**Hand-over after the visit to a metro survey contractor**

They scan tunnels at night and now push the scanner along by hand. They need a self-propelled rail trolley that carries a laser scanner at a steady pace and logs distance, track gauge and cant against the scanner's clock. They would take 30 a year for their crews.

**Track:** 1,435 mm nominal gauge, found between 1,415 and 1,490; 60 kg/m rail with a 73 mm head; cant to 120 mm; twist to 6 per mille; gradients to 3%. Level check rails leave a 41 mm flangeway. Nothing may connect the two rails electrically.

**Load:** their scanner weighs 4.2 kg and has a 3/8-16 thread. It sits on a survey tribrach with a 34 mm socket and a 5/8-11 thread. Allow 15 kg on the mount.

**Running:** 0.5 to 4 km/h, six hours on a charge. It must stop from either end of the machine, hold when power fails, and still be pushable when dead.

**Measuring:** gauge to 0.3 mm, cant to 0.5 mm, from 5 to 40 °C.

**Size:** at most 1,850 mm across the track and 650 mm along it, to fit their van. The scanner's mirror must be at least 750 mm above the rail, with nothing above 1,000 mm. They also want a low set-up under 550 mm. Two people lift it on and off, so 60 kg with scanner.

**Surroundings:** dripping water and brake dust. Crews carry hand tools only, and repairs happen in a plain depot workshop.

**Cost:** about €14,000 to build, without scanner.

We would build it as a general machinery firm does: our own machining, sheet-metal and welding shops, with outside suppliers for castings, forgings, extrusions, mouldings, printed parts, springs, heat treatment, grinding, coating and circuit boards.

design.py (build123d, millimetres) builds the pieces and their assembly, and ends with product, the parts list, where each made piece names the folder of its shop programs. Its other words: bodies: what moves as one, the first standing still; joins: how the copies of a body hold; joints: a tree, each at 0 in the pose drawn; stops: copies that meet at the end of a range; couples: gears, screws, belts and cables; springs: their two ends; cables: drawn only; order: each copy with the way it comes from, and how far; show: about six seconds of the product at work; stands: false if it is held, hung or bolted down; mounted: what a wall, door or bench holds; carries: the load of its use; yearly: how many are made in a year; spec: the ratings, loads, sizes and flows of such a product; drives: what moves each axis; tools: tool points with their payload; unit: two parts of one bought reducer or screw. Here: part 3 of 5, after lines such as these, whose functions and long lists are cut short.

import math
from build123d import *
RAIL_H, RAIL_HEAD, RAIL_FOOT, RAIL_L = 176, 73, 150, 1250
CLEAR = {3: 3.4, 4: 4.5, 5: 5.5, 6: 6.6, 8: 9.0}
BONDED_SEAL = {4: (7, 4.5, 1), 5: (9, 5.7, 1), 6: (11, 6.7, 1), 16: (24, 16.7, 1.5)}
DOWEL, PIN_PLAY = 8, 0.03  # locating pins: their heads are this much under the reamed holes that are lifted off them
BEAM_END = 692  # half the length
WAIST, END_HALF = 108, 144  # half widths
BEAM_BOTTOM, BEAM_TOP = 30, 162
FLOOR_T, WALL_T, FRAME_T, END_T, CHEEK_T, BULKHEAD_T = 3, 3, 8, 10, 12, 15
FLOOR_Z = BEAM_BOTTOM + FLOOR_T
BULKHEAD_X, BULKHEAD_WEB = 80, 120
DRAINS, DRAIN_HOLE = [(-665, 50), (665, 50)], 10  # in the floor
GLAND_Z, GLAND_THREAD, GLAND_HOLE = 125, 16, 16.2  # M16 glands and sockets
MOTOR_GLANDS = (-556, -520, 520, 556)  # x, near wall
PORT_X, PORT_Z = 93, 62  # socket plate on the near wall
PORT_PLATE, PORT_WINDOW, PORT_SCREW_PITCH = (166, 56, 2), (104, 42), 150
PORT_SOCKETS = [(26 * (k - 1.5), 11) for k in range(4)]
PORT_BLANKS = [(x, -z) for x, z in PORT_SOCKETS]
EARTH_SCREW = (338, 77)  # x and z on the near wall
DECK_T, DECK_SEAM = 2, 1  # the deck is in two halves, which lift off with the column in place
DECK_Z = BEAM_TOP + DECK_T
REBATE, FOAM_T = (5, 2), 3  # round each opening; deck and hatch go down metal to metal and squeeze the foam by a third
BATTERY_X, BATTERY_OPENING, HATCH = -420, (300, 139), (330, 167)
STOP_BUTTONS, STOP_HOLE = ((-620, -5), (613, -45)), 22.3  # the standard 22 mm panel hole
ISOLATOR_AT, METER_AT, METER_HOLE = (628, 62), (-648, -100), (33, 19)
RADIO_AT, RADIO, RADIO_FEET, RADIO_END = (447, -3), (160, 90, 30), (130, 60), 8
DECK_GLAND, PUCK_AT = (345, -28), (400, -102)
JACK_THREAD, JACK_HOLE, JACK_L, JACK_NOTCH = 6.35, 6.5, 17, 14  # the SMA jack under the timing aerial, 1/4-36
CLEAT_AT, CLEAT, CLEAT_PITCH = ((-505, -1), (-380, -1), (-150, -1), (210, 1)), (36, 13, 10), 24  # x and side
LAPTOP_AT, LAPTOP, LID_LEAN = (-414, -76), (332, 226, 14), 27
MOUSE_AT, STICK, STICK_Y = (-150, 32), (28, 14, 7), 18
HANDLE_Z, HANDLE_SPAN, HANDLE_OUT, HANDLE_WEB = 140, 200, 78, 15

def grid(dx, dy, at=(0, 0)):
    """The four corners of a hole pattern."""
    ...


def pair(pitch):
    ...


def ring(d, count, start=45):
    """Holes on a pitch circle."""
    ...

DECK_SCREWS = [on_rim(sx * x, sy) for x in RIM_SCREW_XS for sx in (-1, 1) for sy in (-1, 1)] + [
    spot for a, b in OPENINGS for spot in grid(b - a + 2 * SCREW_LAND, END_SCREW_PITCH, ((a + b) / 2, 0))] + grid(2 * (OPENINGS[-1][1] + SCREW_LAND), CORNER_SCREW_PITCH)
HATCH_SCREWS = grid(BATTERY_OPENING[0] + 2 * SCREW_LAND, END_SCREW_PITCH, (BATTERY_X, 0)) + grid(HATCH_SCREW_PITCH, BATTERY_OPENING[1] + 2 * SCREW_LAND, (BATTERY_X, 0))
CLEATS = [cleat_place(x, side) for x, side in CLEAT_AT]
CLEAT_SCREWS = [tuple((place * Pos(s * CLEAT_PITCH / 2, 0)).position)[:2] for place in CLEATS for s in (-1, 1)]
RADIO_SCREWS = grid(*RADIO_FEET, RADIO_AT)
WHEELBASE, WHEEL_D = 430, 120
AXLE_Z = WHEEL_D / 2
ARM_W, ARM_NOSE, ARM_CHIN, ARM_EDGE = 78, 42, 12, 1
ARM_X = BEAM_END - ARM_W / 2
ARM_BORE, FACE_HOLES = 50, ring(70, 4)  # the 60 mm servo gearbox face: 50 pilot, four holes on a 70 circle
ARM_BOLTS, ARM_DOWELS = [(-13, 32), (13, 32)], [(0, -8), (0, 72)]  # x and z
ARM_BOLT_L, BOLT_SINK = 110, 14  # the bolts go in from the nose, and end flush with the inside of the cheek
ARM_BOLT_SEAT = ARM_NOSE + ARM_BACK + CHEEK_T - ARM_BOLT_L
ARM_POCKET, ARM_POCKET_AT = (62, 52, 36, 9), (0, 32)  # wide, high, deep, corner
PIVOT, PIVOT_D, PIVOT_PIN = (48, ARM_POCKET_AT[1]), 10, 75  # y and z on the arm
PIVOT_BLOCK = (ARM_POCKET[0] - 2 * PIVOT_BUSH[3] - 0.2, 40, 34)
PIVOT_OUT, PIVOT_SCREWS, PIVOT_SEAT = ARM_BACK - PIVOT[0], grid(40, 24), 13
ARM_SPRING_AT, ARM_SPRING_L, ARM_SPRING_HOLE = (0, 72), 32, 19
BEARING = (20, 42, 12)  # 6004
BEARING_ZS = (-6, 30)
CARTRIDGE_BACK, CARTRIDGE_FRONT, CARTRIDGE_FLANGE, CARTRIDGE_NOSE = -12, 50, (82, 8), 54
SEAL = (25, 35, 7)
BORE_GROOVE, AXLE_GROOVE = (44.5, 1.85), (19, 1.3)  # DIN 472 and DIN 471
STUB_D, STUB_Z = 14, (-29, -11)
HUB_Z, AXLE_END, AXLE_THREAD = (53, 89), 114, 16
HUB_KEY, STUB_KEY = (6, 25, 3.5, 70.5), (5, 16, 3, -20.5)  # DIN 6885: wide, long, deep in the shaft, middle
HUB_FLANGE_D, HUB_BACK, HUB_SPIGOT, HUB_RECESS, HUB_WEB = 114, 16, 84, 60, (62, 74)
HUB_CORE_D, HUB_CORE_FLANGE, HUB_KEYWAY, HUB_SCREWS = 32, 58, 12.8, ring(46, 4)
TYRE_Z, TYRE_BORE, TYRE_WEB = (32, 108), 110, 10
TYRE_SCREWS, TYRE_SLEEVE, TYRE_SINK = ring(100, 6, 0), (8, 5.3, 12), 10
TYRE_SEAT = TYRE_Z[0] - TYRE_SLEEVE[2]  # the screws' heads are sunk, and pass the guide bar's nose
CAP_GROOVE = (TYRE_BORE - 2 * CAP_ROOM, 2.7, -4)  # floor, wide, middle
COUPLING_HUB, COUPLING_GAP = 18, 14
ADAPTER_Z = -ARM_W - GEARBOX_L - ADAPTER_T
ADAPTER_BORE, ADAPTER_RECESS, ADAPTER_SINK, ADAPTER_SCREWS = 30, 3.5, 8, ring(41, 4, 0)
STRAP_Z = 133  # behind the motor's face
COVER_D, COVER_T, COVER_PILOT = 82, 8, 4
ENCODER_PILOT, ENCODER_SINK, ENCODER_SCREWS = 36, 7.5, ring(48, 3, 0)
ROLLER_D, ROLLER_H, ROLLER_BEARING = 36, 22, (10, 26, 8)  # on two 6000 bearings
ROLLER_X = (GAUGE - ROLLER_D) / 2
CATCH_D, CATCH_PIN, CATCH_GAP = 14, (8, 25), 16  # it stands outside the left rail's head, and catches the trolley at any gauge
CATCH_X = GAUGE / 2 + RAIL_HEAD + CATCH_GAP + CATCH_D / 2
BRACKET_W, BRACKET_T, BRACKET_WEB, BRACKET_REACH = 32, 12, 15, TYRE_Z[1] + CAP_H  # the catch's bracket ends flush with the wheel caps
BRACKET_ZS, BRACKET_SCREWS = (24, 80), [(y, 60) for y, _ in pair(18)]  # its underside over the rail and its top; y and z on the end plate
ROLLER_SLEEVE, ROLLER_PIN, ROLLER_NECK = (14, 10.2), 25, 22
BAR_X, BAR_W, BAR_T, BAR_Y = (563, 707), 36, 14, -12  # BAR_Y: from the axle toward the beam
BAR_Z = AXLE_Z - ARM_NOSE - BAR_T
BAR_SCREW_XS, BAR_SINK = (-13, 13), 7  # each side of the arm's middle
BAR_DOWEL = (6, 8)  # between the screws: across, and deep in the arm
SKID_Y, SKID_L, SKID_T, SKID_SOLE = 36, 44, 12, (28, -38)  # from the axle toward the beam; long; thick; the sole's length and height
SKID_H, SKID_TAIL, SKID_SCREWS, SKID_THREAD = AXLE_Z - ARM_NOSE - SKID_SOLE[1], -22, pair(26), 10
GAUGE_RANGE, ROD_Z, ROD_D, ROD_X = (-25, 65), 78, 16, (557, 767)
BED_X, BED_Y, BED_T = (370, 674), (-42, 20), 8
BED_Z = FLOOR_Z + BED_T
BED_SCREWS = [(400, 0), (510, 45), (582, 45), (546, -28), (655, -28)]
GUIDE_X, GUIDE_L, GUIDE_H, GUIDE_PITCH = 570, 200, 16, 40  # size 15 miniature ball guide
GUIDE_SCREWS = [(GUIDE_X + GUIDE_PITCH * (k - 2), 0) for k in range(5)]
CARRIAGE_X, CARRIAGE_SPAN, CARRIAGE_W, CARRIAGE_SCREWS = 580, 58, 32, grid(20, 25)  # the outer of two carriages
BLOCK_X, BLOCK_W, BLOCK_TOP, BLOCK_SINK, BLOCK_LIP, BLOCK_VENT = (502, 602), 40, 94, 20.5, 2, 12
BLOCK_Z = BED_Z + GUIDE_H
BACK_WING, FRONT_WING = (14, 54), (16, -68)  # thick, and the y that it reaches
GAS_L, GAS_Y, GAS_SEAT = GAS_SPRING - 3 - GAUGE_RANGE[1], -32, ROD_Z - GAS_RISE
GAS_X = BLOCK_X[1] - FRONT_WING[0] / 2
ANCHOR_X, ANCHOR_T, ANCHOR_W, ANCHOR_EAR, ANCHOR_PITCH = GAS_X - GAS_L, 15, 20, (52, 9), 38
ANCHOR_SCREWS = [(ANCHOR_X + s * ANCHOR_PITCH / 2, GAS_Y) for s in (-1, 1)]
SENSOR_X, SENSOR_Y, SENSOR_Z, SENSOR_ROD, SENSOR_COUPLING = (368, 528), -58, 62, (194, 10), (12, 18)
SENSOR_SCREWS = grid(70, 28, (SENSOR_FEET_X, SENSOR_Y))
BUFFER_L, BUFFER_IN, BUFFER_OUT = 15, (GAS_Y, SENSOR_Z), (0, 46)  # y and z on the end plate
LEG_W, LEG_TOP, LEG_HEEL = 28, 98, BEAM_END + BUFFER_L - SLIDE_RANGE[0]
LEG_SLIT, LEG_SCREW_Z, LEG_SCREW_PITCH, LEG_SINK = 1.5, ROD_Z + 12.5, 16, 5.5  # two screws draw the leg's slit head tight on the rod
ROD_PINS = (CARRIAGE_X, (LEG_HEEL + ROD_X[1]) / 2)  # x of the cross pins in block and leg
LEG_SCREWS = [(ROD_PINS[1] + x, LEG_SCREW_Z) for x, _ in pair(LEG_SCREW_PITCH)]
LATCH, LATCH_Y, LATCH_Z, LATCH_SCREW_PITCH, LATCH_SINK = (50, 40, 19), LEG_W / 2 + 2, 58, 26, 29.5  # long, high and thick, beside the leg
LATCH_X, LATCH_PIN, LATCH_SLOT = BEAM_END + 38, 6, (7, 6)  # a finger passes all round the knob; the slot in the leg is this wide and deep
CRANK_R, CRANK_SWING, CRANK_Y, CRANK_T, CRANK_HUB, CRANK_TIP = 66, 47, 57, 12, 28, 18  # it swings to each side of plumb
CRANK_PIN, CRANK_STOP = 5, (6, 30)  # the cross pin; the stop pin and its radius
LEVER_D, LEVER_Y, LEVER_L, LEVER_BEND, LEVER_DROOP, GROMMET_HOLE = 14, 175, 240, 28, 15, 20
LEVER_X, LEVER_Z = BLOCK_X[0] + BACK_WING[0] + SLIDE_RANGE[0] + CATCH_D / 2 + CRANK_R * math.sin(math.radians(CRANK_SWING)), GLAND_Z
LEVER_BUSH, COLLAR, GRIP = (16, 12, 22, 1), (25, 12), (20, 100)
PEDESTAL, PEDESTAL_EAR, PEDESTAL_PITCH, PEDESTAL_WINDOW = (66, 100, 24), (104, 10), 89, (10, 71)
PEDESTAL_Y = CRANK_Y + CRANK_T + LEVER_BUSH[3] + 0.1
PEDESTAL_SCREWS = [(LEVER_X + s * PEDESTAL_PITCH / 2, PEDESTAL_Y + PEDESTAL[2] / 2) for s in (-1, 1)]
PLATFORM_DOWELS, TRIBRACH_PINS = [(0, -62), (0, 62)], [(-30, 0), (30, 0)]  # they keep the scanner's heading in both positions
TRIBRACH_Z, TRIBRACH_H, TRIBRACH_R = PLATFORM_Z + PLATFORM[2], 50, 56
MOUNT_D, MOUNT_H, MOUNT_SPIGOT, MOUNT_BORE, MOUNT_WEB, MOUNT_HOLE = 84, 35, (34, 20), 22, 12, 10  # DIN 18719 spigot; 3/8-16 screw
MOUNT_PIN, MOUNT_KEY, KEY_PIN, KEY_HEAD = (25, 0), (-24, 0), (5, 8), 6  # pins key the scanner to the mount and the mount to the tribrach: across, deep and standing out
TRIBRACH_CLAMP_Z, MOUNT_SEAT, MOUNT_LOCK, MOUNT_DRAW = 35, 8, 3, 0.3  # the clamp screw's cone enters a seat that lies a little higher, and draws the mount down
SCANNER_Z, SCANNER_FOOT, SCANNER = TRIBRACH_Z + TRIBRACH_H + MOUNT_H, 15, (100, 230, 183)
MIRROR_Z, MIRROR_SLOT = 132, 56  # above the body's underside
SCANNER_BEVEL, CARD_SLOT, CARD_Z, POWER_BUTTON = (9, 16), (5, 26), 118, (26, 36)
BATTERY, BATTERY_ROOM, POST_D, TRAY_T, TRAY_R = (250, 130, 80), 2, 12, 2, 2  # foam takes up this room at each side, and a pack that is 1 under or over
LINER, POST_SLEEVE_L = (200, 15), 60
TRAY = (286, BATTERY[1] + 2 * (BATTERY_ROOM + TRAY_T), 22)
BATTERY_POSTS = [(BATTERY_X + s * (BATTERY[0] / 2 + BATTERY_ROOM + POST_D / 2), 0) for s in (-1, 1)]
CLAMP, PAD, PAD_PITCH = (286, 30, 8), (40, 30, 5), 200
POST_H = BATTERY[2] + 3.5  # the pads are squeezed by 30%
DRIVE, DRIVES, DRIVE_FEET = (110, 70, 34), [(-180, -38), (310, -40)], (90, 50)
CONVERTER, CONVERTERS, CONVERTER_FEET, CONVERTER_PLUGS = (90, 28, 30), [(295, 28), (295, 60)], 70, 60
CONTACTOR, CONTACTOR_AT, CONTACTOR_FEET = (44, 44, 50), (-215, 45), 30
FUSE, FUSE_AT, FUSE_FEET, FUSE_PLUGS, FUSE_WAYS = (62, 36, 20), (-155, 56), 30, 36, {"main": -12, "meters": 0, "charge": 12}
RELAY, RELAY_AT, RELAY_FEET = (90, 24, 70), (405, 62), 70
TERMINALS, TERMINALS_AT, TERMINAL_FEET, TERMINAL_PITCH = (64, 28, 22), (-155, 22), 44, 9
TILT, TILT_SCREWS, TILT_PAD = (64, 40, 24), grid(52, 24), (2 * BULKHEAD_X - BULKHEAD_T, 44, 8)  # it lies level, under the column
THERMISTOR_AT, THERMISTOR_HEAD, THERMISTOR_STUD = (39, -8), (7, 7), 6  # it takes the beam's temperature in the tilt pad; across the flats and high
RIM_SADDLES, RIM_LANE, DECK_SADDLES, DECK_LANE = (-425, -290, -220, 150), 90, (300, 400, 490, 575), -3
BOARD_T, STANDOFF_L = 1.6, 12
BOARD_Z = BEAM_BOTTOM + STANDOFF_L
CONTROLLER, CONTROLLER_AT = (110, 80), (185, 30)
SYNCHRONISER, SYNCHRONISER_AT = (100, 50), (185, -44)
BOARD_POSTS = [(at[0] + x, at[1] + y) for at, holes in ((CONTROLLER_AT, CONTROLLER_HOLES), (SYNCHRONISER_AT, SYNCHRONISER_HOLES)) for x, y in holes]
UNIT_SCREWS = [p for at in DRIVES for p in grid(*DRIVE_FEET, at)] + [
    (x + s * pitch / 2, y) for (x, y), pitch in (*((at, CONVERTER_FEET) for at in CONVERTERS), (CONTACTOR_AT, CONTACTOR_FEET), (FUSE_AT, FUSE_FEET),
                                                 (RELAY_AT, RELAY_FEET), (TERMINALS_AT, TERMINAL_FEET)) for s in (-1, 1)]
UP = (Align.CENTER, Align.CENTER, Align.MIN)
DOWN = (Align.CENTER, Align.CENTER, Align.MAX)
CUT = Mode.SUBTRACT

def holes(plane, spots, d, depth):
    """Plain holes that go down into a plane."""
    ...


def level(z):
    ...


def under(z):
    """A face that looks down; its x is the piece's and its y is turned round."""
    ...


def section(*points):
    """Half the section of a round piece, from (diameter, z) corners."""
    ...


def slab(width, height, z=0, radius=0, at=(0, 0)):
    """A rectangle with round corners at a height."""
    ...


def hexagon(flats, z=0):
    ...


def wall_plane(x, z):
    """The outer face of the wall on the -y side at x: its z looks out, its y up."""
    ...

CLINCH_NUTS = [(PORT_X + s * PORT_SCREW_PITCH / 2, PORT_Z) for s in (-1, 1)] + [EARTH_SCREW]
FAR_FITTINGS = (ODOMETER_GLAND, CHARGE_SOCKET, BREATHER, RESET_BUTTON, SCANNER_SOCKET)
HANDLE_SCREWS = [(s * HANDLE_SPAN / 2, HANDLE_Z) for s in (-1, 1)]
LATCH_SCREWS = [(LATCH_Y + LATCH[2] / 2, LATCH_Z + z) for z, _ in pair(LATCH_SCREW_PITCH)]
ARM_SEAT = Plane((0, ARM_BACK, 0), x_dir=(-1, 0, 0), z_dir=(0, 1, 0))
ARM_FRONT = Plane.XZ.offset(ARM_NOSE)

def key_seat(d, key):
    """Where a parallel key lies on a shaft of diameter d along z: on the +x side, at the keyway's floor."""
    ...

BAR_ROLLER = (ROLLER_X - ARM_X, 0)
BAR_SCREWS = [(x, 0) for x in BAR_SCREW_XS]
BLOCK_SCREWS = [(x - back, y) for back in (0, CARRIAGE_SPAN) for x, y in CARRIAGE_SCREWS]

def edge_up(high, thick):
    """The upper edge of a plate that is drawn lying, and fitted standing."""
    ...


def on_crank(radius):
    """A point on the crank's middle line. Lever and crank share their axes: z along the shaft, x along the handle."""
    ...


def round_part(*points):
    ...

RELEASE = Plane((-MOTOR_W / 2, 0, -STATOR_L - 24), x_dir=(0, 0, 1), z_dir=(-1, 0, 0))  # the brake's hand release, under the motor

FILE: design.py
ISOLATOR_DEPTH = 44


def make_isolator():
    """z = 0 is the deck's top; the body lies under the deck."""
    with BuildPart() as body:
        extrude(slab(38, 38, -DECK_T, 5), -32)
        revolve(section((0, -DECK_T), (22, -DECK_T), (22, 12), (10, 12), (10, 5), (16, 5), (16, 2), (0, 2)), Axis.Z)
        extrude(slab(3.4, 8, 5, at=(0, 4)), 7, mode=CUT)  # the key's bit comes out here, when it is off
        with Locations(*[(x, y, -ISOLATOR_DEPTH) for x, y in pair(18)]):
            Cylinder(3, 11, align=UP)
        extrude(slab(2, 24, -ISOLATOR_DEPTH), 11)  # a wall between the studs
    return body.part


def make_isolator_key():
    """Its skirt sheds water over the neck."""
    with BuildPart() as key:
        revolve(section((0, 2), (10, 2), (10, 12), (22.6, 12), (22.6, 8), (26, 8), (26, 13), (16, 24), (0, 24)), Axis.Z)
        extrude(slab(7.6, 3, 2, at=(3.8, 0)), 2.9)
        with BuildSketch(Plane.YZ), Locations((0, 33)):
            RectangleRounded(38, 22, 7)
        extrude(amount=4, both=True)
    return key.part


def meter_case(hole, deep, grip):
    """Snaps into its panel by a barb at each end."""
    wide, high = hole[0] - 0.3, hole[1] - 0.3
    with BuildPart() as case:
        extrude(slab(hole[0] + 3, hole[1] + 3, radius=1.5), 2.5)
        extrude(slab(wide, high), -deep)
        with BuildSketch(Plane.XZ):
            Polygon((-wide / 2 - 0.7, -grip), (-wide / 2, -grip - 5), (wide / 2, -grip - 5), (wide / 2 + 0.7, -grip), align=None)
        extrude(amount=4, both=True)
        extrude(slab(hole[0] - 8, hole[1] - 8, 2.5), -1, mode=CUT)
    return case.part


def meter_window(hole):
    with BuildPart() as window:
        extrude(slab(hole[0] - 8, hole[1] - 8, 1.5), 1)
    return window.part


METER_DEPTH, METER_GASKET, METER_RAISED = 18, 1, 0.7


def meter_foam(hole):
    """A meter's gasket, drawn at its free thickness."""
    with BuildPart() as gasket:
        extrude(slab(hole[0] + 3, hole[1] + 3, radius=1.5), METER_GASKET)
        extrude(slab(hole[0] - 0.3, hole[1] - 0.3), METER_GASKET, mode=CUT)
    return gasket.part


def make_panel_button():
    return round_part((0, -26), (14, -26), (14, -15), (16, -15), (16, 0), (18, 0), (18, 1.2), (16.4, 2), (13, 2), (13, 4.2), (11, 5), (0, 5))


def make_panel_lamp():
    return round_part((0, -18), (8, -18), (8, 0), (10, 0), (10, 1), (9, 1.5), (7, 1.5), (5, 3), (0, 3.5))


GLAND_OUT, GLAND_IN = 24, 15
SEALING_WASHER, SMALL_WASHER, SWITCH_WASHER, WASHER_SQUEEZED = (20, 16, 1.2), (11, 8, 1.2), (30, 22, 1.2), 1  # at every gland, socket, switch and lamp


def make_gland():
    with BuildPart() as gland:
        revolve(section((0, -GLAND_IN), (16, -GLAND_IN), (16, 0), (17, 0), (17, 7), (18.5, 7), (18.5, 17), (16, 22), (12, GLAND_OUT), (0, GLAND_OUT)), Axis.Z)
        extrude(hexagon(19), 5)
        extrude(hexagon(19, 7), 8)
        holes(level(GLAND_OUT), [(0, 0)], 8, GLAND_OUT + GLAND_IN)
    return gland.part


SOCKET_IN, PLUG_KNEE, PLUG_ARM = 15, 24, 34


def make_m12_socket():
    return round_part((0, -SOCKET_IN), (16, -SOCKET_IN), (16, 0), (20, 0), (20, 3.6), (19.2, 4), (12, 4), (12, -5), (0, -5))


def angled_connector(*mouth):
    """z = 0 is the panel connector's seat, and the cable leaves along +y."""
    with BuildPart() as plug:
        revolve(section(*mouth, (12, 4), (20, 4), (20, 11), (18, 11), (18, PLUG_KNEE + 7), (14, PLUG_KNEE + 9.5), (0, PLUG_KNEE + 9.5)), Axis.Z)
        with Locations(Location((0, 0, PLUG_KNEE), (-90, 0, 0))):
            Cone(8.5, 7, PLUG_ARM, align=UP)
    return plug.part


def make_m12_plug():
    return angled_connector((0, -4), (12, -4))


def make_m12_cable_socket():
    return angled_connector((0, 13), (12, 13))


SPLICE_L = 44


def make_cable_splice():
    """Where the outside cable leaves its conduit; z = 0 is the conduit's end."""
    return round_part((0, 0), (16, 0), (18, 2), (18, 16), (15, 18), (15, 30), (11, SPLICE_L), (0, SPLICE_L))


def make_feed_through():
    """Pins outside, a socket inside."""
    return round_part((0, 9 - SOCKET_IN), (12, 9 - SOCKET_IN), (12, -SOCKET_IN), (16, -SOCKET_IN), (16, 0), (20, 0), (20, 3.6), (19.2, 4), (12, 4), (12, 12), (0, 12))


def make_charge_socket():
    return round_part((0, -SOCKET_IN), (16, -SOCKET_IN), (16, 0), (24, 0), (24, 4), (20, 4), (20, 14), (15, 14), (15, 5), (0, 5))


def make_charge_cap():
    return round_part((20, 4), (24, 4), (24, 16), (22, 18), (0, 18), (0, 15), (20, 15))


def make_breather():
    with BuildPart() as vent:
        revolve(section((10, -SOCKET_IN), (16, -SOCKET_IN), (16, 0), (20, 0), (20, 8), (17, 10), (0, 10), (0, 6), (10, 6)), Axis.Z)
        extrude(hexagon(20), 4)
        holes(level(4), [(0, 0)], 10, 4)
    return vent.part


def make_drain_valve():
    """A rubber duckbill; z = 0 is the floor's underside, and it points out along z."""
    rim = DRAIN_HOLE + 4
    return round_part((5, -FLOOR_T - 1), (rim - 2, -FLOOR_T - 1), (rim, -FLOOR_T), (DRAIN_HOLE, -FLOOR_T), (DRAIN_HOLE, 0), (rim, 0), (rim, 2), (8, 2), (3, 10), (0, 10), (0, 9), (5, 2))


def make_m8_socket():
    with BuildPart() as socket:
        revolve(section((0, -12), (8, -12), (8, 0), (10, 0), (10, 6), (6, 6), (6, 1), (0, 1)), Axis.Z)
        extrude(hexagon(11), 3)
        holes(level(6), [(0, 0)], 6, 5)
    return socket.part


def make_blanking_plug():
    """Rubber; its shank is squeezed in the hole."""
    return round_part((0, -5), (7.4, -5), (10.2, -2), (9.2, -2), (9.2, 0), (12, 0), (11, 1.2), (0, 1.8))


RADIO_SOCKETS = (-68, -40, -5, 58)  # x, on its front


def make_radio_case():
    long, wide, high = RADIO
    with BuildPart() as case:
        extrude(slab(long, wide), high)
        chamfer(case.edges().group_by(Axis.Z)[-1].filter_by(Axis.X), 2)
        extrude(slab(long - 20, wide - 20, high, 4), -2, mode=CUT)
        holes(under(0), grid(*RADIO_FEET), 4, 9)
    return case.part


def make_radio_lid():
    with BuildPart() as lid:
        extrude(slab(RADIO[0] - 20, RADIO[1] - 20, RADIO[2] - 2, 4), 2)
    return lid.part


def make_radio_end():
    """A bumper on each end of the case; x = 0 is the case's end."""
    with BuildPart() as cover:
        extrude(slab(2 * RADIO_END, RADIO[1], radius=4), RADIO[2])
        chamfer(cover.edges().group_by(Axis.Z)[-1], 2)
        split(bisect_by=Plane.YZ)
    return cover.part


def make_radio_socket():
    return round_part((0, 0), (12, 0), (12, 3), (9, 3), (9, 9), (0, 9))


def make_radio_aerial():
    """A soft whip; it leaves the case's left end along -x."""
    with BuildPart() as aerial:
        with BuildLine():
            path = Spline((0, 0, 0), (-22, 10, 22), (-55, 25, 66), (-122, 32, 102), tangents=((-1, 0, 0), (-1, 0, 0.15)))
        with BuildSketch(Plane(path @ 0, z_dir=path % 0)):
            Circle(3)
        sweep()
    return aerial.part


JACK_OUT = JACK_L - FRAME_T - DECK_T


def make_puck():
    """It screws on to its jack by hand, so its lead never turns."""
    with BuildPart() as puck:
        Cylinder(23, 14, align=UP)
        fillet(puck.edges().group_by(Axis.Z)[-1], 9)
        holes(under(0), [(0, 0)], JACK_THREAD, JACK_OUT + 0.5)
    return puck.part


def make_aerial_jack():
    """z = 0 bears under the top frame, on its own seal."""
    with BuildPart() as jack:
        revolve(section((0, -12), (5, -12), (5, 0), (JACK_THREAD, 0), (JACK_THREAD, JACK_L), (0, JACK_L)), Axis.Z)
        extrude(hexagon(11), -2)
    return jack.part


def make_handle():
    """z points out from the end plate and x along the grip; its screws go in from outside, down the posts."""
    with BuildPart() as handle:
        with BuildSketch(Plane.YZ):
            with Locations((0, HANDLE_OUT / 2)):
                Rectangle(30, HANDLE_OUT)
            with Locations((0, HANDLE_OUT)):
                Circle(15)
        post = extrude(amount=12, both=True, mode=Mode.PRIVATE)
        with Locations(*pair(HANDLE_SPAN)):
            add(post)
        fillet(handle.edges().filter_by(lambda e: e.center().Z > 1 and e.bounding_box().size.X < 0.01), 7)
        with Locations((0, 0, HANDLE_OUT)):
            Cylinder(12.5, HANDLE_SPAN, rotation=(0, 90, 0))
        holes(under(0), pair(HANDLE_SPAN), CLEAR[8], HANDLE_WEB)
        holes(under(HANDLE_WEB), pair(HANDLE_SPAN), BOLT_SINK, HANDLE_OUT)
    return handle.part


# ================================================================ Tribrach and scanner

TRIBRACH_FEET = ring(2 * TRIBRACH_R, 3, -90)


def three_lobes(middle, lobe, z):
    with BuildSketch(level(z)) as plate:
        Circle(middle)
        with PolarLocations(TRIBRACH_R / 2, 3, -90):
            SlotCenterToCenter(TRIBRACH_R, lobe)
    return plate.sketch


def make_tribrach_base():
    with BuildPart() as base:
        extrude(three_lobes(48, 40, 0), 8)
        Cylinder(17, 16, align=UP)
        holes(level(16), [(0, 0)], 15.875, 16)  # 5/8-11
        holes(level(8), TRIBRACH_FEET, 8, 6)
        holes(level(8), TRIBRACH_PINS, KEY_PIN[0], 8)
    return base.part


def make_foot_screw():
    with BuildPart() as screw:
        revolve(section((0, -6), (8, -6), (8, 0), (16, 0), (16, 3), (32, 4), (32, 15), (20, 17), (20, 20), (8, 20), (8, 30), (0, 30)), Axis.Z)
        holes(level(17), ring(33, 14), 3, 14)
    return screw.part


def make_tribrach_top():
    with BuildPart() as top:
        extrude(three_lobes(44, 42, 28), 14)
        chamfer(top.edges().group_by(Axis.Z)[-1], 3)
        with Locations((0, 0, 28)):
            Cylinder(36, TRIBRACH_H - 28, align=UP)
        holes(level(TRIBRACH_H), [(0, 0)], MOUNT_SPIGOT[0], TRIBRACH_H - 28)
        holes(Plane.YZ.offset(50), [(0, TRIBRACH_CLAMP_Z)], 6, 36)
        holes(level(40), TRIBRACH_FEET, 8, 12)
        holes(level(TRIBRACH_H), [MOUNT_KEY], *KEY_PIN)
    return top.part


def make_tribrach_clamp():
    """z = 0 is its tip; the cone bears on the lower flank of the spigot's seat."""
    return round_part((0, 0), (2, 0), (6, 2), (6, 44), (16, 44), (18, 46), (18, 54), (16, 56), (0, 56))


def make_tribrach_screw():
    return round_part((0, -28), (14, -28), (15.875, -27), (15.875, 0), (38, 0), (40, 2), (40, 16), (38, 18), (0, 18))


def make_scanner_screw():
    """3/8-16 socket screw."""
    with BuildPart() as screw:
        revolve(section((0, -22.2), (8, -22.2), (9.525, -21.4), (9.525, 0), (14.3, 0), (14.3, 9.5), (0, 9.5)), Axis.Z)
        extrude(hexagon(7.9, 9.5), -5, mode=CUT)
    return screw.part


BODY_Z = SCANNER_FOOT + 0.3


def pan_journal(play):
    return section((0, SCANNER_FOOT), (44 + play, SCANNER_FOOT), (44 + play, 32 - play), (64 + play, 32 - play), (64 + play, 48 + play), (0, 48 + play))


def make_scanner_base():
    with BuildPart() as base:
        revolve(section((0, 0), (MOUNT_D, 0), (92, 4), (92, SCANNER_FOOT), (0, SCANNER_FOOT)), Axis.Z)
        revolve(pan_journal(0), Axis.Z)
        with Locations(Location((0, 44, 8), (-90, 0, 0))):
            Cylinder(5, 8, align=UP)  # its socket: 19 V, CAN, trigger and mirror pulse
        holes(under(0), [(0, 0)], 9.525, 12)
        holes(under(0), [MOUNT_PIN], 5, 7)
    return base.part


def scanner_skin():
    """The turning body: two housings with bevelled corners and sloping roofs, the mirror's slot between them."""
    x, y, top = SCANNER[0] / 2, SCANNER[1] / 2, SCANNER[2]
    slot, floor, (narrow, long) = MIRROR_SLOT / 2, MIRROR_Z - 44, SCANNER_BEVEL

    def both_sides(points):
        return [*points, *[(-a, b) for a, b in reversed(points)]]
    with BuildPart() as skin:
        with BuildSketch(level(BODY_Z)):
            Polygon(*both_sides([(x - narrow, -y), (x, long - y), (x, y - long), (x - narrow, y)]), align=None)
        extrude(amount=top)
        with BuildSketch(Plane.YZ):
            Polygon(*both_sides([(y, BODY_Z), (y, BODY_Z + top - 16), (y - 50, BODY_Z + top), (slot, BODY_Z + top), (slot, BODY_Z + floor)]), align=None)
        extrude(amount=x, both=True, mode=Mode.INTERSECT)
        with BuildSketch(Plane.XZ):
            Polygon(*both_sides([(x - 4, BODY_Z), (x, BODY_Z + 5), (x, BODY_Z + top - 14), (x - 12, BODY_Z + top)]), align=None)
        extrude(amount=y, both=True, mode=Mode.INTERSECT)
    return skin.part


def scanner_inlays(seam):
    """The rooms of the cover, the door and a side panel; with a seam round them in the body."""
    x, y, top = SCANNER[0] / 2, SCANNER[1] / 2, BODY_Z + SCANNER[2]
    with BuildPart() as cover:
        with BuildSketch(Plane.YZ):
            Polygon((y, BODY_Z + 88 - seam), (y, top), (44 - seam, top), (44 - seam, top - 3), (y - 51, top - 3), (y - 3, top - 19), (y - 3, BODY_Z + 88 - seam), align=None)
        extrude(amount=31 + seam, both=True)
    with BuildPart() as door:
        extrude(Plane.XZ.offset(-y) * slab(78 + 2 * seam, 80 + 2 * seam, radius=4, at=(0, BODY_Z + 45)), 3)
    with BuildPart() as side:
        extrude(Plane.YZ.offset(x - 2) * slab(48 + 2 * seam, 148 + 2 * seam, radius=5, at=(0, BODY_Z + 86)), 2)
    return cover.part, door.part, side.part


SCANNER_ENDS = [Rot(Z=a) for a in (0, 180)]
SCANNER_SIDES = [end * Pos(0, y, 0) for end in SCANNER_ENDS for y in (-66, 66)]
MIRROR_PLANE = Plane((0, 0, BODY_Z + MIRROR_Z), x_dir=(1, 0, 0), z_dir=(0, 1, 0))


def mirror_shaft(play):
    slot = MIRROR_SLOT / 2
    return section((0, slot - 1), (14 + play, slot - 1), (14 + play, 42 - play), (36 + play, 42 - play), (36 + play, 72 + play), (0, 72 + play))


def make_scanner_body():
    (cover, door, side), (narrow, long) = scanner_inlays(0.6), SCANNER_BEVEL
    bevel = Plane(((SCANNER[0] - narrow) / 2, (long - SCANNER[1]) / 2, BODY_Z + CARD_Z), x_dir=(narrow, long, 0), z_dir=(long, -narrow, 0))
    with BuildPart() as body:
        add(scanner_skin())
        with Locations(*SCANNER_ENDS):
            add([cover, door], mode=CUT)
        with Locations(*SCANNER_SIDES):
            add(side, mode=CUT)
        revolve(pan_journal(0.1), Axis.Z, mode=CUT)
        revolve(MIRROR_PLANE * mirror_shaft(0.1), Axis(MIRROR_PLANE.origin, (0, 1, 0)), mode=CUT)
        holes(MIRROR_PLANE.offset(-MIRROR_SLOT / 2), [(0, 0)], 46, 4)  # the laser's window
        extrude(bevel * slab(*CARD_SLOT, radius=2), -3, mode=CUT)  # the card's slot
        with Locations((*POWER_BUTTON, BODY_Z + SCANNER[2])):
            Cone(6, 5, 4, align=UP)
    return body.part


def make_scanner_cover():
    with BuildPart() as cover:
        add(scanner_skin())
        add(scanner_inlays(0)[0], mode=Mode.INTERSECT)
    return cover.part


def make_scanner_mirror():
    """z is its axis; the face stands at 45 degrees to it."""
    with BuildPart() as rotor:
        with Locations((0, 0, MIRROR_SLOT / 2 - 0.5)):
            Cylinder(25, MIRROR_SLOT - 2, align=DOWN)
        split(bisect_by=Plane((0, 0, 0), z_dir=(0, 1, 1)))
        revolve(mirror_shaft(0), Axis.Z)
    return rotor.part


# ================================================================ What it carries and what it runs on

LAPTOP_FEET = 3
LID_PLACE = Location((0, 2, LAPTOP_FEET + LAPTOP[2]), (90 + LID_LEAN, 0, 0))


def make_laptop_lid():
    with BuildPart() as lid:
        extrude(slab(*LAPTOP[:2], radius=5, at=(0, LAPTOP[1] / 2)), -6)
        extrude(slab(LAPTOP[0] - 22, LAPTOP[1] - 44, -6, at=(0, LAPTOP[1] / 2 + 6)), 1, mode=CUT)
    return lid.part


def make_laptop_screen():
    with BuildPart() as screen:
        extrude(slab(LAPTOP[0] - 25, LAPTOP[1] - 47, -5.6, at=(0, LAPTOP[1] / 2 + 6)), 0.6)
    return screen.part


def make_laptop_base():
    wide, deep, high = LAPTOP
    top = LAPTOP_FEET + high
    with BuildPart() as base:
        extrude(slab(wide, deep, LAPTOP_FEET, 5, (0, deep / 2)), high)
        with Locations(*grid(270, 118, (0, 79))):
            Cylinder(6, LAPTOP_FEET, align=UP)
        with Locations(*[(x, 5, top) for x, _ in pair(230)]):
            Cylinder(5, 30, rotation=(0, 90, 0))  # hinges
        add(LID_PLACE * make_laptop_lid(), mode=CUT)
        extrude(slab(288, 100, top, 3, (0, 85)), -1.5, mode=CUT)
        extrude(slab(100, 60, top, 3, (0, 180)), -0.6, mode=CUT)
        with BuildSketch(level(top - 1.5)), Locations((0, 85)), GridLocations(20, 19.5, 14, 5):
            Rectangle(17, 16.5)
        extrude(amount=1.5)
    return base.part


def make_radio_stick():
    """The radio's partner, in the laptop's left side."""
    long, wide, high = STICK
    with BuildPart() as stick:
        extrude(slab(long, wide, LAPTOP_FEET + (LAPTOP[2] - high) / 2, 2, (-(LAPTOP[0] + long) / 2, STICK_Y)), high)
    return stick.part


def make_mouse():
    with BuildPart() as mouse:
        with BuildSketch():
            SlotOverall(104, 52, rotation=90)
        extrude(amount=30)
        fillet(mouse.edges().group_by(Axis.Z)[-1], 22)
        with Locations((0, 24, 23)):
            Cylinder(10, 6, rotation=(0, 90, 0))
    return mouse.part


def make_rail():
    head, foot = RAIL_HEAD / 2, RAIL_FOOT / 2
    side = [(foot, 0), (foot, 12), (30, 18), (8.3, 30), (8.3, RAIL_H - 48), (head, RAIL_H - 37), (head, RAIL_H)]
    with BuildPart() as rail:
        with BuildSketch(Plane.XZ) as profile:
            Polygon(*side, *[(-x, z) for x, z in reversed(side)], align=None)
            fillet(profile.vertices().group_by(Axis.Y)[-1], 13)
            fillet(profile.vertices().filter_by(lambda v: abs(v.X) < 9), 14)
        extrude(amount=RAIL_L / 2, both=True)
    return rail.part


# ================================================================ Where everything goes

PLACES = {}
RIGHT, LEFT, FLIP = Location(), Rot(Z=180), Rot(X=180)


def fit(piece, *places):
    """Notes the places of a piece's copies, raised to the rail top, and gives their names."""
    known = PLACES.setdefault(piece, [])
    known += [Pos(0, 0, RAIL_H) * place for place in places]
    return [f"{piece}-{k + 1}" for k in range(len(known) - len(places), len(known))]


def spots(face, points):
    return [face * Pos(x, y) for x, y in points]


def from_below(z, points):
    return [Pos(x, y, z) * FLIP for x, y in points]


def sealed_screws(d, length, z, points):
    """Button screws that go up through the skin, each on a bonded seal."""
    seats = from_below(z, points)
    return fit(f"Bonded seal M{d}", *seats), fit(f"Button screw M{d}x{length}", *[seat * Pos(Z=BONDED_SEAL[d][2]) for seat in seats])


def facing(x, y, z, way=1):
    """A piece whose z runs across the track, with its y up."""
    return Plane((x, y, z), x_dir=(0, way, 0), z_dir=(way, 0, 0)).location


def copies(piece, shape):
    return [place * shape for place in PLACES[piece]]


# ---- Beam
floor = fit("Floor", Pos(Z=BEAM_BOTTOM))
bulkheads = fit("Bulkhead", *[facing(s * BULKHEAD_X - BULKHEAD_T / 2, 0, FLOOR_Z) for s in (-1, 1)])
tilt_pad = fit("Tilt pad", Pos(Z=FLOOR_Z))
drains = fit("Drain valve", *from_below(BEAM_BOTTOM, DRAINS))
walls = fit("Near wall", Pos(Z=FLOOR_Z)) + fit("Far wall", Pos(Z=FLOOR_Z) * LEFT)
CORNERS = [(sx, sy) for sy in (-1, 1) for sx in (-1, 1)]
CHEEKS = [Plane((sx * ARM_X, sy * (END_HALF - CHEEK_T), FLOOR_Z), x_dir=(-sy, 0, 0), z_dir=(0, sy, 0)).location for sx, sy in CORNERS]
cheeks = fit("Cheek", *CHEEKS[:3]) + fit("Pivot cheek", CHEEKS[3])
END_INSIDE = BEAM_END - END_T
end_plates = fit("Left end plate", LEFT * facing(END_INSIDE, 0, FLOOR_Z)) + fit("Right end plate", facing(END_INSIDE, 0, FLOOR_Z))
top_frame = fit("Top frame", Pos(Z=BEAM_TOP - FRAME_T))
handles = fit("Handle", *[end * facing(BEAM_END, 0, HANDLE_Z) for end in (LEFT, RIGHT)])
handle_screws = [fit("Screw M8x25", *spots(end * facing(BEAM_END + HANDLE_WEB, 0, 0), HANDLE_SCREWS)) for end in (LEFT, RIGHT)]

PORTS = wall_plane(PORT_X, PORT_Z).location
PORT_FACE = PORTS * Pos(Z=PORT_PLATE[2])
clinch_nuts = fit("Clinch nut", *[wall_plane(x, z).location * Pos(Z=-WALL_T) * FLIP for x, z in CLINCH_NUTS])
socket_plate = fit("Socket plate", PORTS)
port_screws = fit("Button screw M5x10", *spots(PORT_FACE, pair(PORT_SCREW_PITCH)))
earth_seal, earth_screw = fit("Bonded seal M5", wall_plane(*EARTH_SCREW).location), fit("Button screw M5x10", wall_plane(*EARTH_SCREW).offset(BONDED_SEAL[5][2]).location)
ON_WASHER = Pos(Z=WASHER_SQUEEZED)
PORT_SEATS = spots(PORT_FACE * ON_WASHER, PORT_SOCKETS)
port_washers, ports = fit("Small sealing washer", *spots(PORT_FACE, PORT_SOCKETS)), fit("Signal socket", *PORT_SEATS[:3]) + fit("Data socket", PORT_SEATS[3])
port_nuts = fit("Nut M8x1", *[place * FLIP for place in spots(PORTS, PORT_SOCKETS)])
blanks = fit("Blanking plug", *spots(PORT_FACE, PORT_BLANKS))


def near_wall(x):
    return wall_plane(x, GLAND_Z).location


def far_wall(x):
    return LEFT * near_wall(-x)


def behind(place, thick):
    return place * Pos(Z=-thick) * FLIP


WALL_HOLES = [near_wall(x) for x in MOTOR_GLANDS] + [far_wall(x) for x in FAR_FITTINGS]
*WALL_GLANDS, CHARGE_PLACE, BREATHER_PLACE, RESET_PLACE, OUTLET_PLACE = (place * ON_WASHER for place in WALL_HOLES)
FAR_PLUG = OUTLET_PLACE * Rot(Z=45)
wall_washers = fit("Sealing washer", *WALL_HOLES)
wall_fittings = (fit("Cable gland", *WALL_GLANDS) + fit("Charge socket", CHARGE_PLACE) + fit("Breather", BREATHER_PLACE) + fit("Reset button", RESET_PLACE)
                 + fit("Power socket", OUTLET_PLACE))

wall_nuts = [nut for place, fitting in zip(WALL_HOLES, wall_fittings) for nut in fit("Button nut" if "button" in fitting else "Nut M16x1.5", behind(place, WALL_T))]
charge_cap = fit("Charge cap", CHARGE_PLACE)
far_plug = fit("Angled plug", FAR_PLUG)

# ---- The four corners: near left and near right are driven, far left turns the odometer, far right is sprung
AXLES = [Plane((sx * BEAM_END, sy * WHEELBASE / 2, AXLE_Z), x_dir=(0, 0, 1), z_dir=(sx, 0, 0)).location for sx, sy in CORNERS]
ARMS = [Pos(sx * ARM_X, sy * WHEELBASE / 2, AXLE_Z) * (RIGHT if sy < 0 else LEFT) for sx, sy in CORNERS]
BARS = [Pos(-ARM_X, sy * (WHEELBASE / 2 - BAR_Y), BAR_Z) * LEFT for sy in (-1, 1)]


def on_axles(z, axles=AXLES):
    return [axle * Pos(Z=z) for axle in axles]


*SEATS, SPRUNG_SEAT = (arm * ARM_SEAT.location for arm in ARMS)
arms = fit("Arm", *ARMS[:3]) + fit("Sprung arm", ARMS[3])
arm_dowels = [[pin for name, spot in zip(("Locating pin", "Diamond pin"), ARM_DOWELS) for pin in fit(name, seat * Pos(*spot, -DOWEL))] for seat in SEATS]
arm_bolts = [fit(f"Screw M8x{ARM_BOLT_L}", *spots(arm * ARM_FRONT.offset(-ARM_BOLT_SEAT).location, ARM_BOLTS)) for arm in ARMS[:3]]
PIVOT_PLACE, ARM_SPRING_PLACE = SPRUNG_SEAT * Pos(ARM_POCKET_AT) * FLIP, SPRUNG_SEAT * Pos(ARM_SPRING_AT) * FLIP
pivot_block, pivot_screws = fit("Pivot block", PIVOT_PLACE), fit("Screw M6x25", *spots(PIVOT_PLACE * Pos(Z=PIVOT_SEAT), PIVOT_SCREWS))
pivot_pin, pivot_grub = fit("Dowel 10x75", ARMS[3] * facing(-PIVOT_PIN / 2, *PIVOT)), fit("Set screw M6x6", PIVOT_PLACE * Pos(Z=PIVOT_BLOCK[2]))
pivot_bushes = fit("Pivot bush", *[ARMS[3] * facing(s * ARM_POCKET[0] / 2, *PIVOT, -s) for s in (-1, 1)])
arm_spring = fit("Arm spring", ARM_SPRING_PLACE)
cartridges = fit("Cartridge", *AXLES)
cartridge_screws = [fit("Screw M5x20", *spots(face, FACE_HOLES)) for face in on_axles(CARTRIDGE_FLANGE[1])]
axles = fit("Axle", *AXLES)
inner_rings = [fit("Wheel bearing inner ring", *on_axles(z)) for z in BEARING_ZS]
outer_rings = [fit("Wheel bearing outer ring", *on_axles(z)) for z in BEARING_ZS]
spacers = fit("Bearing spacer", *on_axles(BEARING_ZS[0] + BEARING[2]))
shaft_clips = fit("Shaft circlip", *on_axles(BEARING_ZS[0] - AXLE_GROOVE[1]))
bore_clips = fit("Bore circlip", *on_axles(BEARING_ZS[0] - BORE_GROOVE[1]))
seals = fit("Lip seal", *on_axles(CARTRIDGE_FRONT - SEAL[2]))
hub_keys = fit("Hub key", *[axle * key_seat(BEARING[0], HUB_KEY).location for axle in AXLES])
stub_keys = fit("Stub key", *[axle * key_seat(STUB_D, STUB_KEY).location for axle in AXLES[:3]])
cores, hubs, tyres = fit("Hub core", *AXLES), fit("Hub", *AXLES), fit("Tyre", *AXLES)
hub_sleeves = [fit("Tyre sleeve", *spots(face, HUB_SCREWS)) for face in on_axles(HUB_WEB[0])]
hub_screws = [fit("Button screw M5x20", *spots(face, HUB_SCREWS)) for face in on_axles(HUB_WEB[1])]
tyre_sleeves = [fit("Tyre sleeve", *spots(face, TYRE_SCREWS)) for face in on_axles(TYRE_SEAT)]
tyre_screws = [fit("Button screw M5x20", *spots(face * FLIP, TYRE_SCREWS)) for face in on_axles(TYRE_SEAT)]
washers, axle_nuts = fit("Washer M16", *on_axles(HUB_Z[1])), fit("Lock nut M16x1.5", *on_axles(HUB_Z[1] + 3))
caps, cap_rings = fit("Wheel cap", *on_axles(TYRE_Z[1])), fit("Cap O-ring", *on_axles(TYRE_Z[1] + CAP_GROOVE[2]))

DRIVEN = AXLES[:2]
GEARBOXES, MOTORS = on_axles(-ARM_W, DRIVEN), on_axles(ADAPTER_Z, DRIVEN)
SPIDER_Z = STUB_Z[0] - COUPLING_GAP
COUPLING_HUBS = [place * FLIP for place in on_axles(STUB_Z[1], DRIVEN)], on_axles(SPIDER_Z - COUPLING_HUB, DRIVEN)
axle_hubs, gearbox_hubs = (fit("Coupling hub", *places) for places in COUPLING_HUBS)
axle_grubs, gearbox_grubs = (fit("Set screw M5x10", *[hub * facing(19, 0, COUPLING_HUB / 2) for hub in places]) for places in COUPLING_HUBS)
spiders = fit("Coupling spider", *on_axles(SPIDER_Z, DRIVEN))
gearboxes, outputs, suns = (fit(f"Gearbox {part}", *GEARBOXES) for part in ("housing", "output", "input"))
gearbox_screws = [fit("Screw M5x20", *spots(behind(place, 8), FACE_HOLES)) for place in GEARBOXES]
adapters = fit("Motor adapter", *MOTORS)
adapter_screws = [fit("Screw M4x16", *spots(place * Pos(Z=ADAPTER_SINK) * FLIP, ADAPTER_SCREWS)) for place in MOTORS]
motors, stators, brakes, motor_encoders, rotors = (fit(f"Motor {part}", *MOTORS) for part in ("housing", "stator", "brake", "encoder", "rotor"))
motor_screws = [fit("Screw M4x16", *spots(behind(place, 8), FACE_HOLES)) for place in MOTORS]
RELEASES = [motor * RELEASE.location for motor in MOTORS]
releases = fit("Brake release", *RELEASES)
straps = fit("Cable strap", *on_axles(ADAPTER_Z - STRAP_Z, DRIVEN))

COVERS = [behind(axle, ARM_W) for axle in AXLES[2:]]
ODOMETER = AXLES[2] * Pos(Z=-ARM_W - COVER_T)
BELLOWS = ODOMETER * Pos(Z=18)
covers = fit("Encoder flange", COVERS[0]) + fit("Arm cover", COVERS[1])
cover_screws = [fit("Screw M5x20", *spots(cover * Pos(Z=COVER_T), FACE_HOLES)) for cover in COVERS]
odometer = fit("Odometer body", ODOMETER) + fit("Odometer shaft", ODOMETER)
odometer_screws = fit("Screw M3x10", *spots(behind(COVERS[0], COVER_PILOT - ENCODER_SINK), ENCODER_SCREWS))
bellows, bellows_grub = fit("Bellows coupling", BELLOWS), fit("Set screw M5x10", BELLOWS * facing(15, 0, 6))

# ---- Side rollers: two fixed on the left, the gauge roller, and a catch outside the left rail
bars = fit("Guide bar", *BARS)
bar_screws = [fit("Screw M6x16", *spots(bar * Pos(Z=BAR_SINK) * FLIP, BAR_SCREWS)) for bar in BARS]
bar_dowels = fit("Dowel 6x16", *[bar * Pos(Z=BAR_T + BAR_DOWEL[1]) * FLIP for bar in BARS])
SKIDS = [Pos(-ARM_X, sy * (WHEELBASE / 2 - SKID_Y), AXLE_Z - ARM_NOSE) * LEFT for sy in (-1, 1)]
skids, skid_sleeves = fit("Skid", *SKIDS), [fit("Tyre sleeve", *spots(face, SKID_SCREWS)) for face in on_axles(-SKID_T, SKIDS)]
skid_screws = [fit("Button screw M5x20", *spots(face * FLIP, SKID_SCREWS)) for face in on_axles(-SKID_T, SKIDS)]
LEG = Pos(ROLLER_X, 0, BAR_Z)
ROLLER_SEATS = [bar * Pos(BAR_ROLLER) for bar in BARS] + [LEG]
ROLLERS = [seat * Pos(Z=-ROLLER_PIN) for seat in ROLLER_SEATS]
rollers = fit("Roller", *ROLLERS)
roller_pins = fit("Roller pin", *[seat * FLIP for seat in ROLLER_SEATS])
roller_sleeves, roller_spacers = fit("Roller sleeve", *on_axles(ROLLER_H, ROLLERS)), fit("Roller spacer", *on_axles(ROLLER_BEARING[2], ROLLERS))
roller_inners, roller_outers = ([fit(f"Roller bearing {part} ring", *on_axles(z, ROLLERS)) for z in (0, ROLLER_H - ROLLER_BEARING[2])] for part in ("inner", "outer"))
LEVER = Plane((LEVER_X, CRANK_Y, LEVER_Z), x_dir=(-1, 0, 0), z_dir=(0, 1, 0)).location * Rot(Z=-LEVER_DROOP)
CATCH_PLACE = LEFT * Pos(BEAM_END, 0, BAR_Z)
catch_bracket, catch_screws = fit("Catch bracket", CATCH_PLACE), fit("Screw M6x25", *spots(LEFT * facing(BEAM_END + BRACKET_WEB, 0, 0), BRACKET_SCREWS))
CATCH_SEATS = [CATCH_PLACE * Pos(CATCH_X - BEAM_END, 0), LEVER * Pos(on_crank(CRANK_R))]
CATCHES = on_axles(-CATCH_PIN[1], CATCH_SEATS)
catches, catch_pins = fit("Catch roller", *CATCHES), fit("Catch pin", *[seat * FLIP for seat in CATCH_SEATS])


def upright(x, y, z):
    """A plate that stands along the beam's floor, with its z toward the near side."""
    return Pos(x, y, z) * Rot(X=90)


# ---- Gauge slide
bed = fit("Slide bed", Pos(BED_X[0], 0, FLOOR_Z))
bed_seals, bed_screws = sealed_screws(5, 12, BEAM_BOTTOM, BED_SCREWS)
guide, carriages = fit("Guide rail", Pos(GUIDE_X, 0, BED_Z)), fit("Guide carriage", *[Pos(CARRIAGE_X - back, 0, BED_Z) for back in (CARRIAGE_SPAN, 0)])
guide_screws = fit("Screw M3x12", *spots(Pos(Z=BED_Z + 5.5), GUIDE_SCREWS))
block = fit("Slide block", Pos(CARRIAGE_X, 0, BLOCK_Z))
block_screws = fit("Screw M3x20", *spots(Pos(CARRIAGE_X, 0, BLOCK_TOP - BLOCK_SINK), BLOCK_SCREWS))
anchor = fit("Spring anchor", upright(ANCHOR_X, GAS_Y + ANCHOR_T / 2, BED_Z))
anchor_screws = fit("Screw M5x16", *spots(Pos(Z=BED_Z + ANCHOR_EAR[1]), ANCHOR_SCREWS))
spring = fit("Gauge spring", facing(ANCHOR_X, GAS_Y, ROD_Z)) + fit("Gauge spring rod", facing(GAS_X, GAS_Y, ROD_Z, -1))
spring_studs = fit("Gauge spring stud", *[Pos(x, GAS_Y, GAS_SEAT) for x in (ANCHOR_X, GAS_X)])
sensor = fit("Gauge sensor body", Pos(SENSOR_X[0], SENSOR_Y, SENSOR_Z)) + fit("Gauge sensor rod", facing(BLOCK_X[1] - FRONT_WING[0], SENSOR_Y, SENSOR_Z, -1))
sensor_screws = fit("Screw M4x10", *spots(Pos(Z=BED_Z + 4), SENSOR_SCREWS))
rod, leg = fit("Push rod", Pos(ROD_X[0], 0, ROD_Z)), fit("Gauge leg", LEG)
rod_pins = fit("Spring pin", *[upright(x, -LEG_W / 2, ROD_Z) for x in ROD_PINS])
leg_screws = fit("Screw M5x20", *spots(upright(0, LEG_SINK - LEG_W / 2, 0), LEG_SCREWS))
wiper = fit("Rod wiper", facing(BEAM_END, 0, ROD_Z))
buffers = fit("Buffer", facing(END_INSIDE, *BUFFER_IN, -1), facing(BEAM_END, *BUFFER_OUT))
LATCH_PLACE = Pos(LATCH_X, LATCH_Y, LATCH_Z) * Rot(X=-90)
latch_block = fit("Latch block", LATCH_PLACE)
latch_screws = fit("Screw M5x30", *spots(facing(BEAM_END + LATCH[0] - LATCH_SINK, 0, 0), LATCH_SCREWS))
PLUNGER = LATCH_PLACE * Pos(Z=LATCH[2])
plunger = fit("Plunger body", PLUNGER) + fit("Plunger knob", PLUNGER)

# ---- Cocking lever
PEDESTAL_PLACE = upright(LEVER_X, PEDESTAL_Y + PEDESTAL[2], BED_Z)
pedestal, pedestal_screws = fit("Lever pedestal", PEDESTAL_PLACE), fit("Screw M5x16", *spots(Pos(Z=BED_Z + PEDESTAL_EAR[1]), PEDESTAL_SCREWS))
lever_bushes = fit("Lever bush", *[PEDESTAL_PLACE * Pos(0, LEVER_Z - BED_Z) * face for face in (Pos(Z=PEDESTAL[2]), FLIP)])
lever, crank, grommet = fit("Cocking lever", LEVER), fit("Crank", LEVER), fit("Lever grommet", far_wall(LEVER_X))
grip = fit("Lever grip", LEVER * facing(LEVER_L, 0, LEVER_Y - CRANK_Y))
CRANK_PIN_PLACE, COLLAR_PLACE = LEVER * edge_up(CRANK_HUB / 2, CRANK_T).location, LEVER * Pos(Z=CRANK_T + PEDESTAL[2] + 2 * LEVER_BUSH[3] + 0.2) * Rot(Z=90)
crank_pin, crank_stop = fit("Spring pin", CRANK_PIN_PLACE), fit("Dowel 6x20", LEVER * Pos(on_crank(CRANK_STOP[1])))
collar, collar_grub = fit("Lever collar", COLLAR_PLACE), fit("Set screw M6x6", COLLAR_PLACE * facing(LEVER_D / 2 + 6, 0, COLLAR[1] / 2))

# ---- Electrics in the beam
DRIVE_PLACES = [Pos(*at, FLOOR_Z) * end for at, end in zip(DRIVES, (LEFT, RIGHT))]
units = (fit("Servo drive", *DRIVE_PLACES) + fit("24 V converter", Pos(*CONVERTERS[0], FLOOR_Z)) + fit("19 V converter", Pos(*CONVERTERS[1], FLOOR_Z))
         + fit("Contactor", Pos(*CONTACTOR_AT, FLOOR_Z)) + fit("Fuse", Pos(*FUSE_AT, FLOOR_Z)) + fit("Terminal block", Pos(*TERMINALS_AT, FLOOR_Z))
         + fit("Safety relay", Pos(*RELAY_AT, FLOOR_Z)))
unit_seals, unit_screws = sealed_screws(4, 10, BEAM_BOTTOM, UNIT_SCREWS)
TILT_PLACE = Pos(Z=FLOOR_Z + TILT_PAD[2])
tilt, tilt_screws = fit("Tilt sensor", TILT_PLACE), fit("Screw M4x12", *spots(TILT_PLACE * Pos(Z=5), TILT_SCREWS))
thermistor = fit("Beam thermistor", TILT_PLACE * Pos(THERMISTOR_AT))
rim_saddles = [fit("Cable saddle", *from_below(BEAM_TOP - FRAME_T, [(x, side * RIM_LANE) for x in RIM_SADDLES])) for side in (-1, 1)]
deck_saddles = fit("Cable saddle", *from_below(BEAM_TOP, [(x, DECK_LANE) for x in DECK_SADDLES]))
standoffs = fit("Standoff", *spots(Pos(Z=BEAM_BOTTOM), BOARD_POSTS))
boards = fit("Controller", Pos(*CONTROLLER_AT, BOARD_Z)) + fit("Synchroniser", Pos(*SYNCHRONISER_AT, BOARD_Z))
board_screws = fit("Button screw M3x6", *spots(Pos(Z=BOARD_Z + BOARD_T), BOARD_POSTS))
BATTERY_Z = FLOOR_Z + TRAY_T
tray, battery = fit("Battery tray", Pos(BATTERY_X, 0, FLOOR_Z)), fit("Battery", Pos(BATTERY_X, 0, BATTERY_Z))
posts = fit("Battery post", *spots(Pos(Z=BATTERY_Z), BATTERY_POSTS))
post_sleeves = fit("Post sleeve", *spots(Pos(Z=BATTERY_Z), BATTERY_POSTS))
liners = fit("Tray liner", *[Pos(BATTERY_X, 0) * side * upright(0, TRAY[1] / 2 - TRAY_T, FLOOR_Z + TRAY[2] - LINER[1] / 2) for side in (RIGHT, LEFT)])
post_seals, post_screws = sealed_screws(6, 16, BEAM_BOTTOM, BATTERY_POSTS)
CLAMP_PLACE = Pos(BATTERY_X, 0, BATTERY_Z + POST_H)
pads, clamp = fit("Battery pad", *spots(CLAMP_PLACE * Pos(Z=-PAD[2]), pair(PAD_PITCH))), fit("Battery clamp", CLAMP_PLACE)
clamp_screws = fit("Clamp screw", *spots(Pos(Z=BATTERY_Z + POST_H + CLAMP[2]), BATTERY_POSTS))

# ---- Deck
DECK = Pos(Z=DECK_Z)
GASKETS = ["Left gasket", "Hatch gasket", "Middle gasket", "Right gasket"]
gaskets = [copy for name in GASKETS for copy in fit(name, Pos(Z=BEAM_TOP - REBATE[1]))]
decks, hatch = fit("Left deck", Pos(Z=BEAM_TOP)) + fit("Right deck", Pos(Z=BEAM_TOP)), fit("Hatch", Pos(BATTERY_X, 0, BEAM_TOP))
deck_screws, hatch_screws = (fit("Button screw M4x10", *spots(DECK, points)) for points in (DECK_SCREWS, HATCH_SCREWS))
cleats, cleat_screws = fit("Cleat", *[DECK * place for place in CLEATS]), fit("Button screw M4x20", *spots(DECK * Pos(Z=CLEAT[2]), CLEAT_SCREWS))
STOP_SEATS, ISOLATOR_SEAT = spots(DECK, STOP_BUTTONS), DECK * Pos(ISOLATOR_AT)
STOPS, ISOLATOR_PLACE = [seat * ON_WASHER for seat in STOP_SEATS], ISOLATOR_SEAT * Pos(Z=-WASHER_SQUEEZED)
stops, stop_heads, stop_contacts = (fit(f"Stop button {part}", *STOPS) for part in ("body", "head", "contacts"))
stop_washers, stop_nuts = fit("Switch washer", *STOP_SEATS), fit("Stop button nut", *STOP_SEATS)
isolator, isolator_key = (fit(f"Isolator {part}", ISOLATOR_PLACE) for part in ("body", "key"))
isolator_washer, isolator_nut = fit("Switch washer", behind(ISOLATOR_SEAT, DECK_T)), fit("Isolator nut", ISOLATOR_SEAT)
METER_PLACE = DECK * Pos(*METER_AT, METER_RAISED)
battery_meter, meter_gasket = fit("Battery meter", METER_PLACE) + fit("Battery meter window", METER_PLACE), fit("Meter gasket", DECK * Pos(METER_AT))
RADIO_PLACE = DECK * Pos(RADIO_AT)
RADIO_PORTS = [RADIO_PLACE * Pos(x, -RADIO[1] / 2, RADIO[2] / 2) * Rot(X=90) for x in RADIO_SOCKETS]
radio = (fit("Radio", RADIO_PLACE) + fit("Radio lid", RADIO_PLACE) + fit("Radio socket", *RADIO_PORTS)
         + fit("Radio end", *[RADIO_PLACE * end * Pos(RADIO[0] / 2, 0) for end in (LEFT, RIGHT)])
         + fit("Radio aerial", RADIO_PLACE * Pos(-RADIO[0] / 2 - RADIO_END, 10, RADIO[2] / 2)))
radio_seals, radio_screws = sealed_screws(4, 10, BEAM_TOP, RADIO_SCREWS)
DECK_HOLE = DECK * Pos(DECK_GLAND)
deck_washer, deck_gland, deck_nut = fit("Sealing washer", DECK_HOLE), fit("Cable gland", DECK_HOLE * ON_WASHER), fit("Nut M16x1.5", behind(DECK_HOLE, DECK_T))
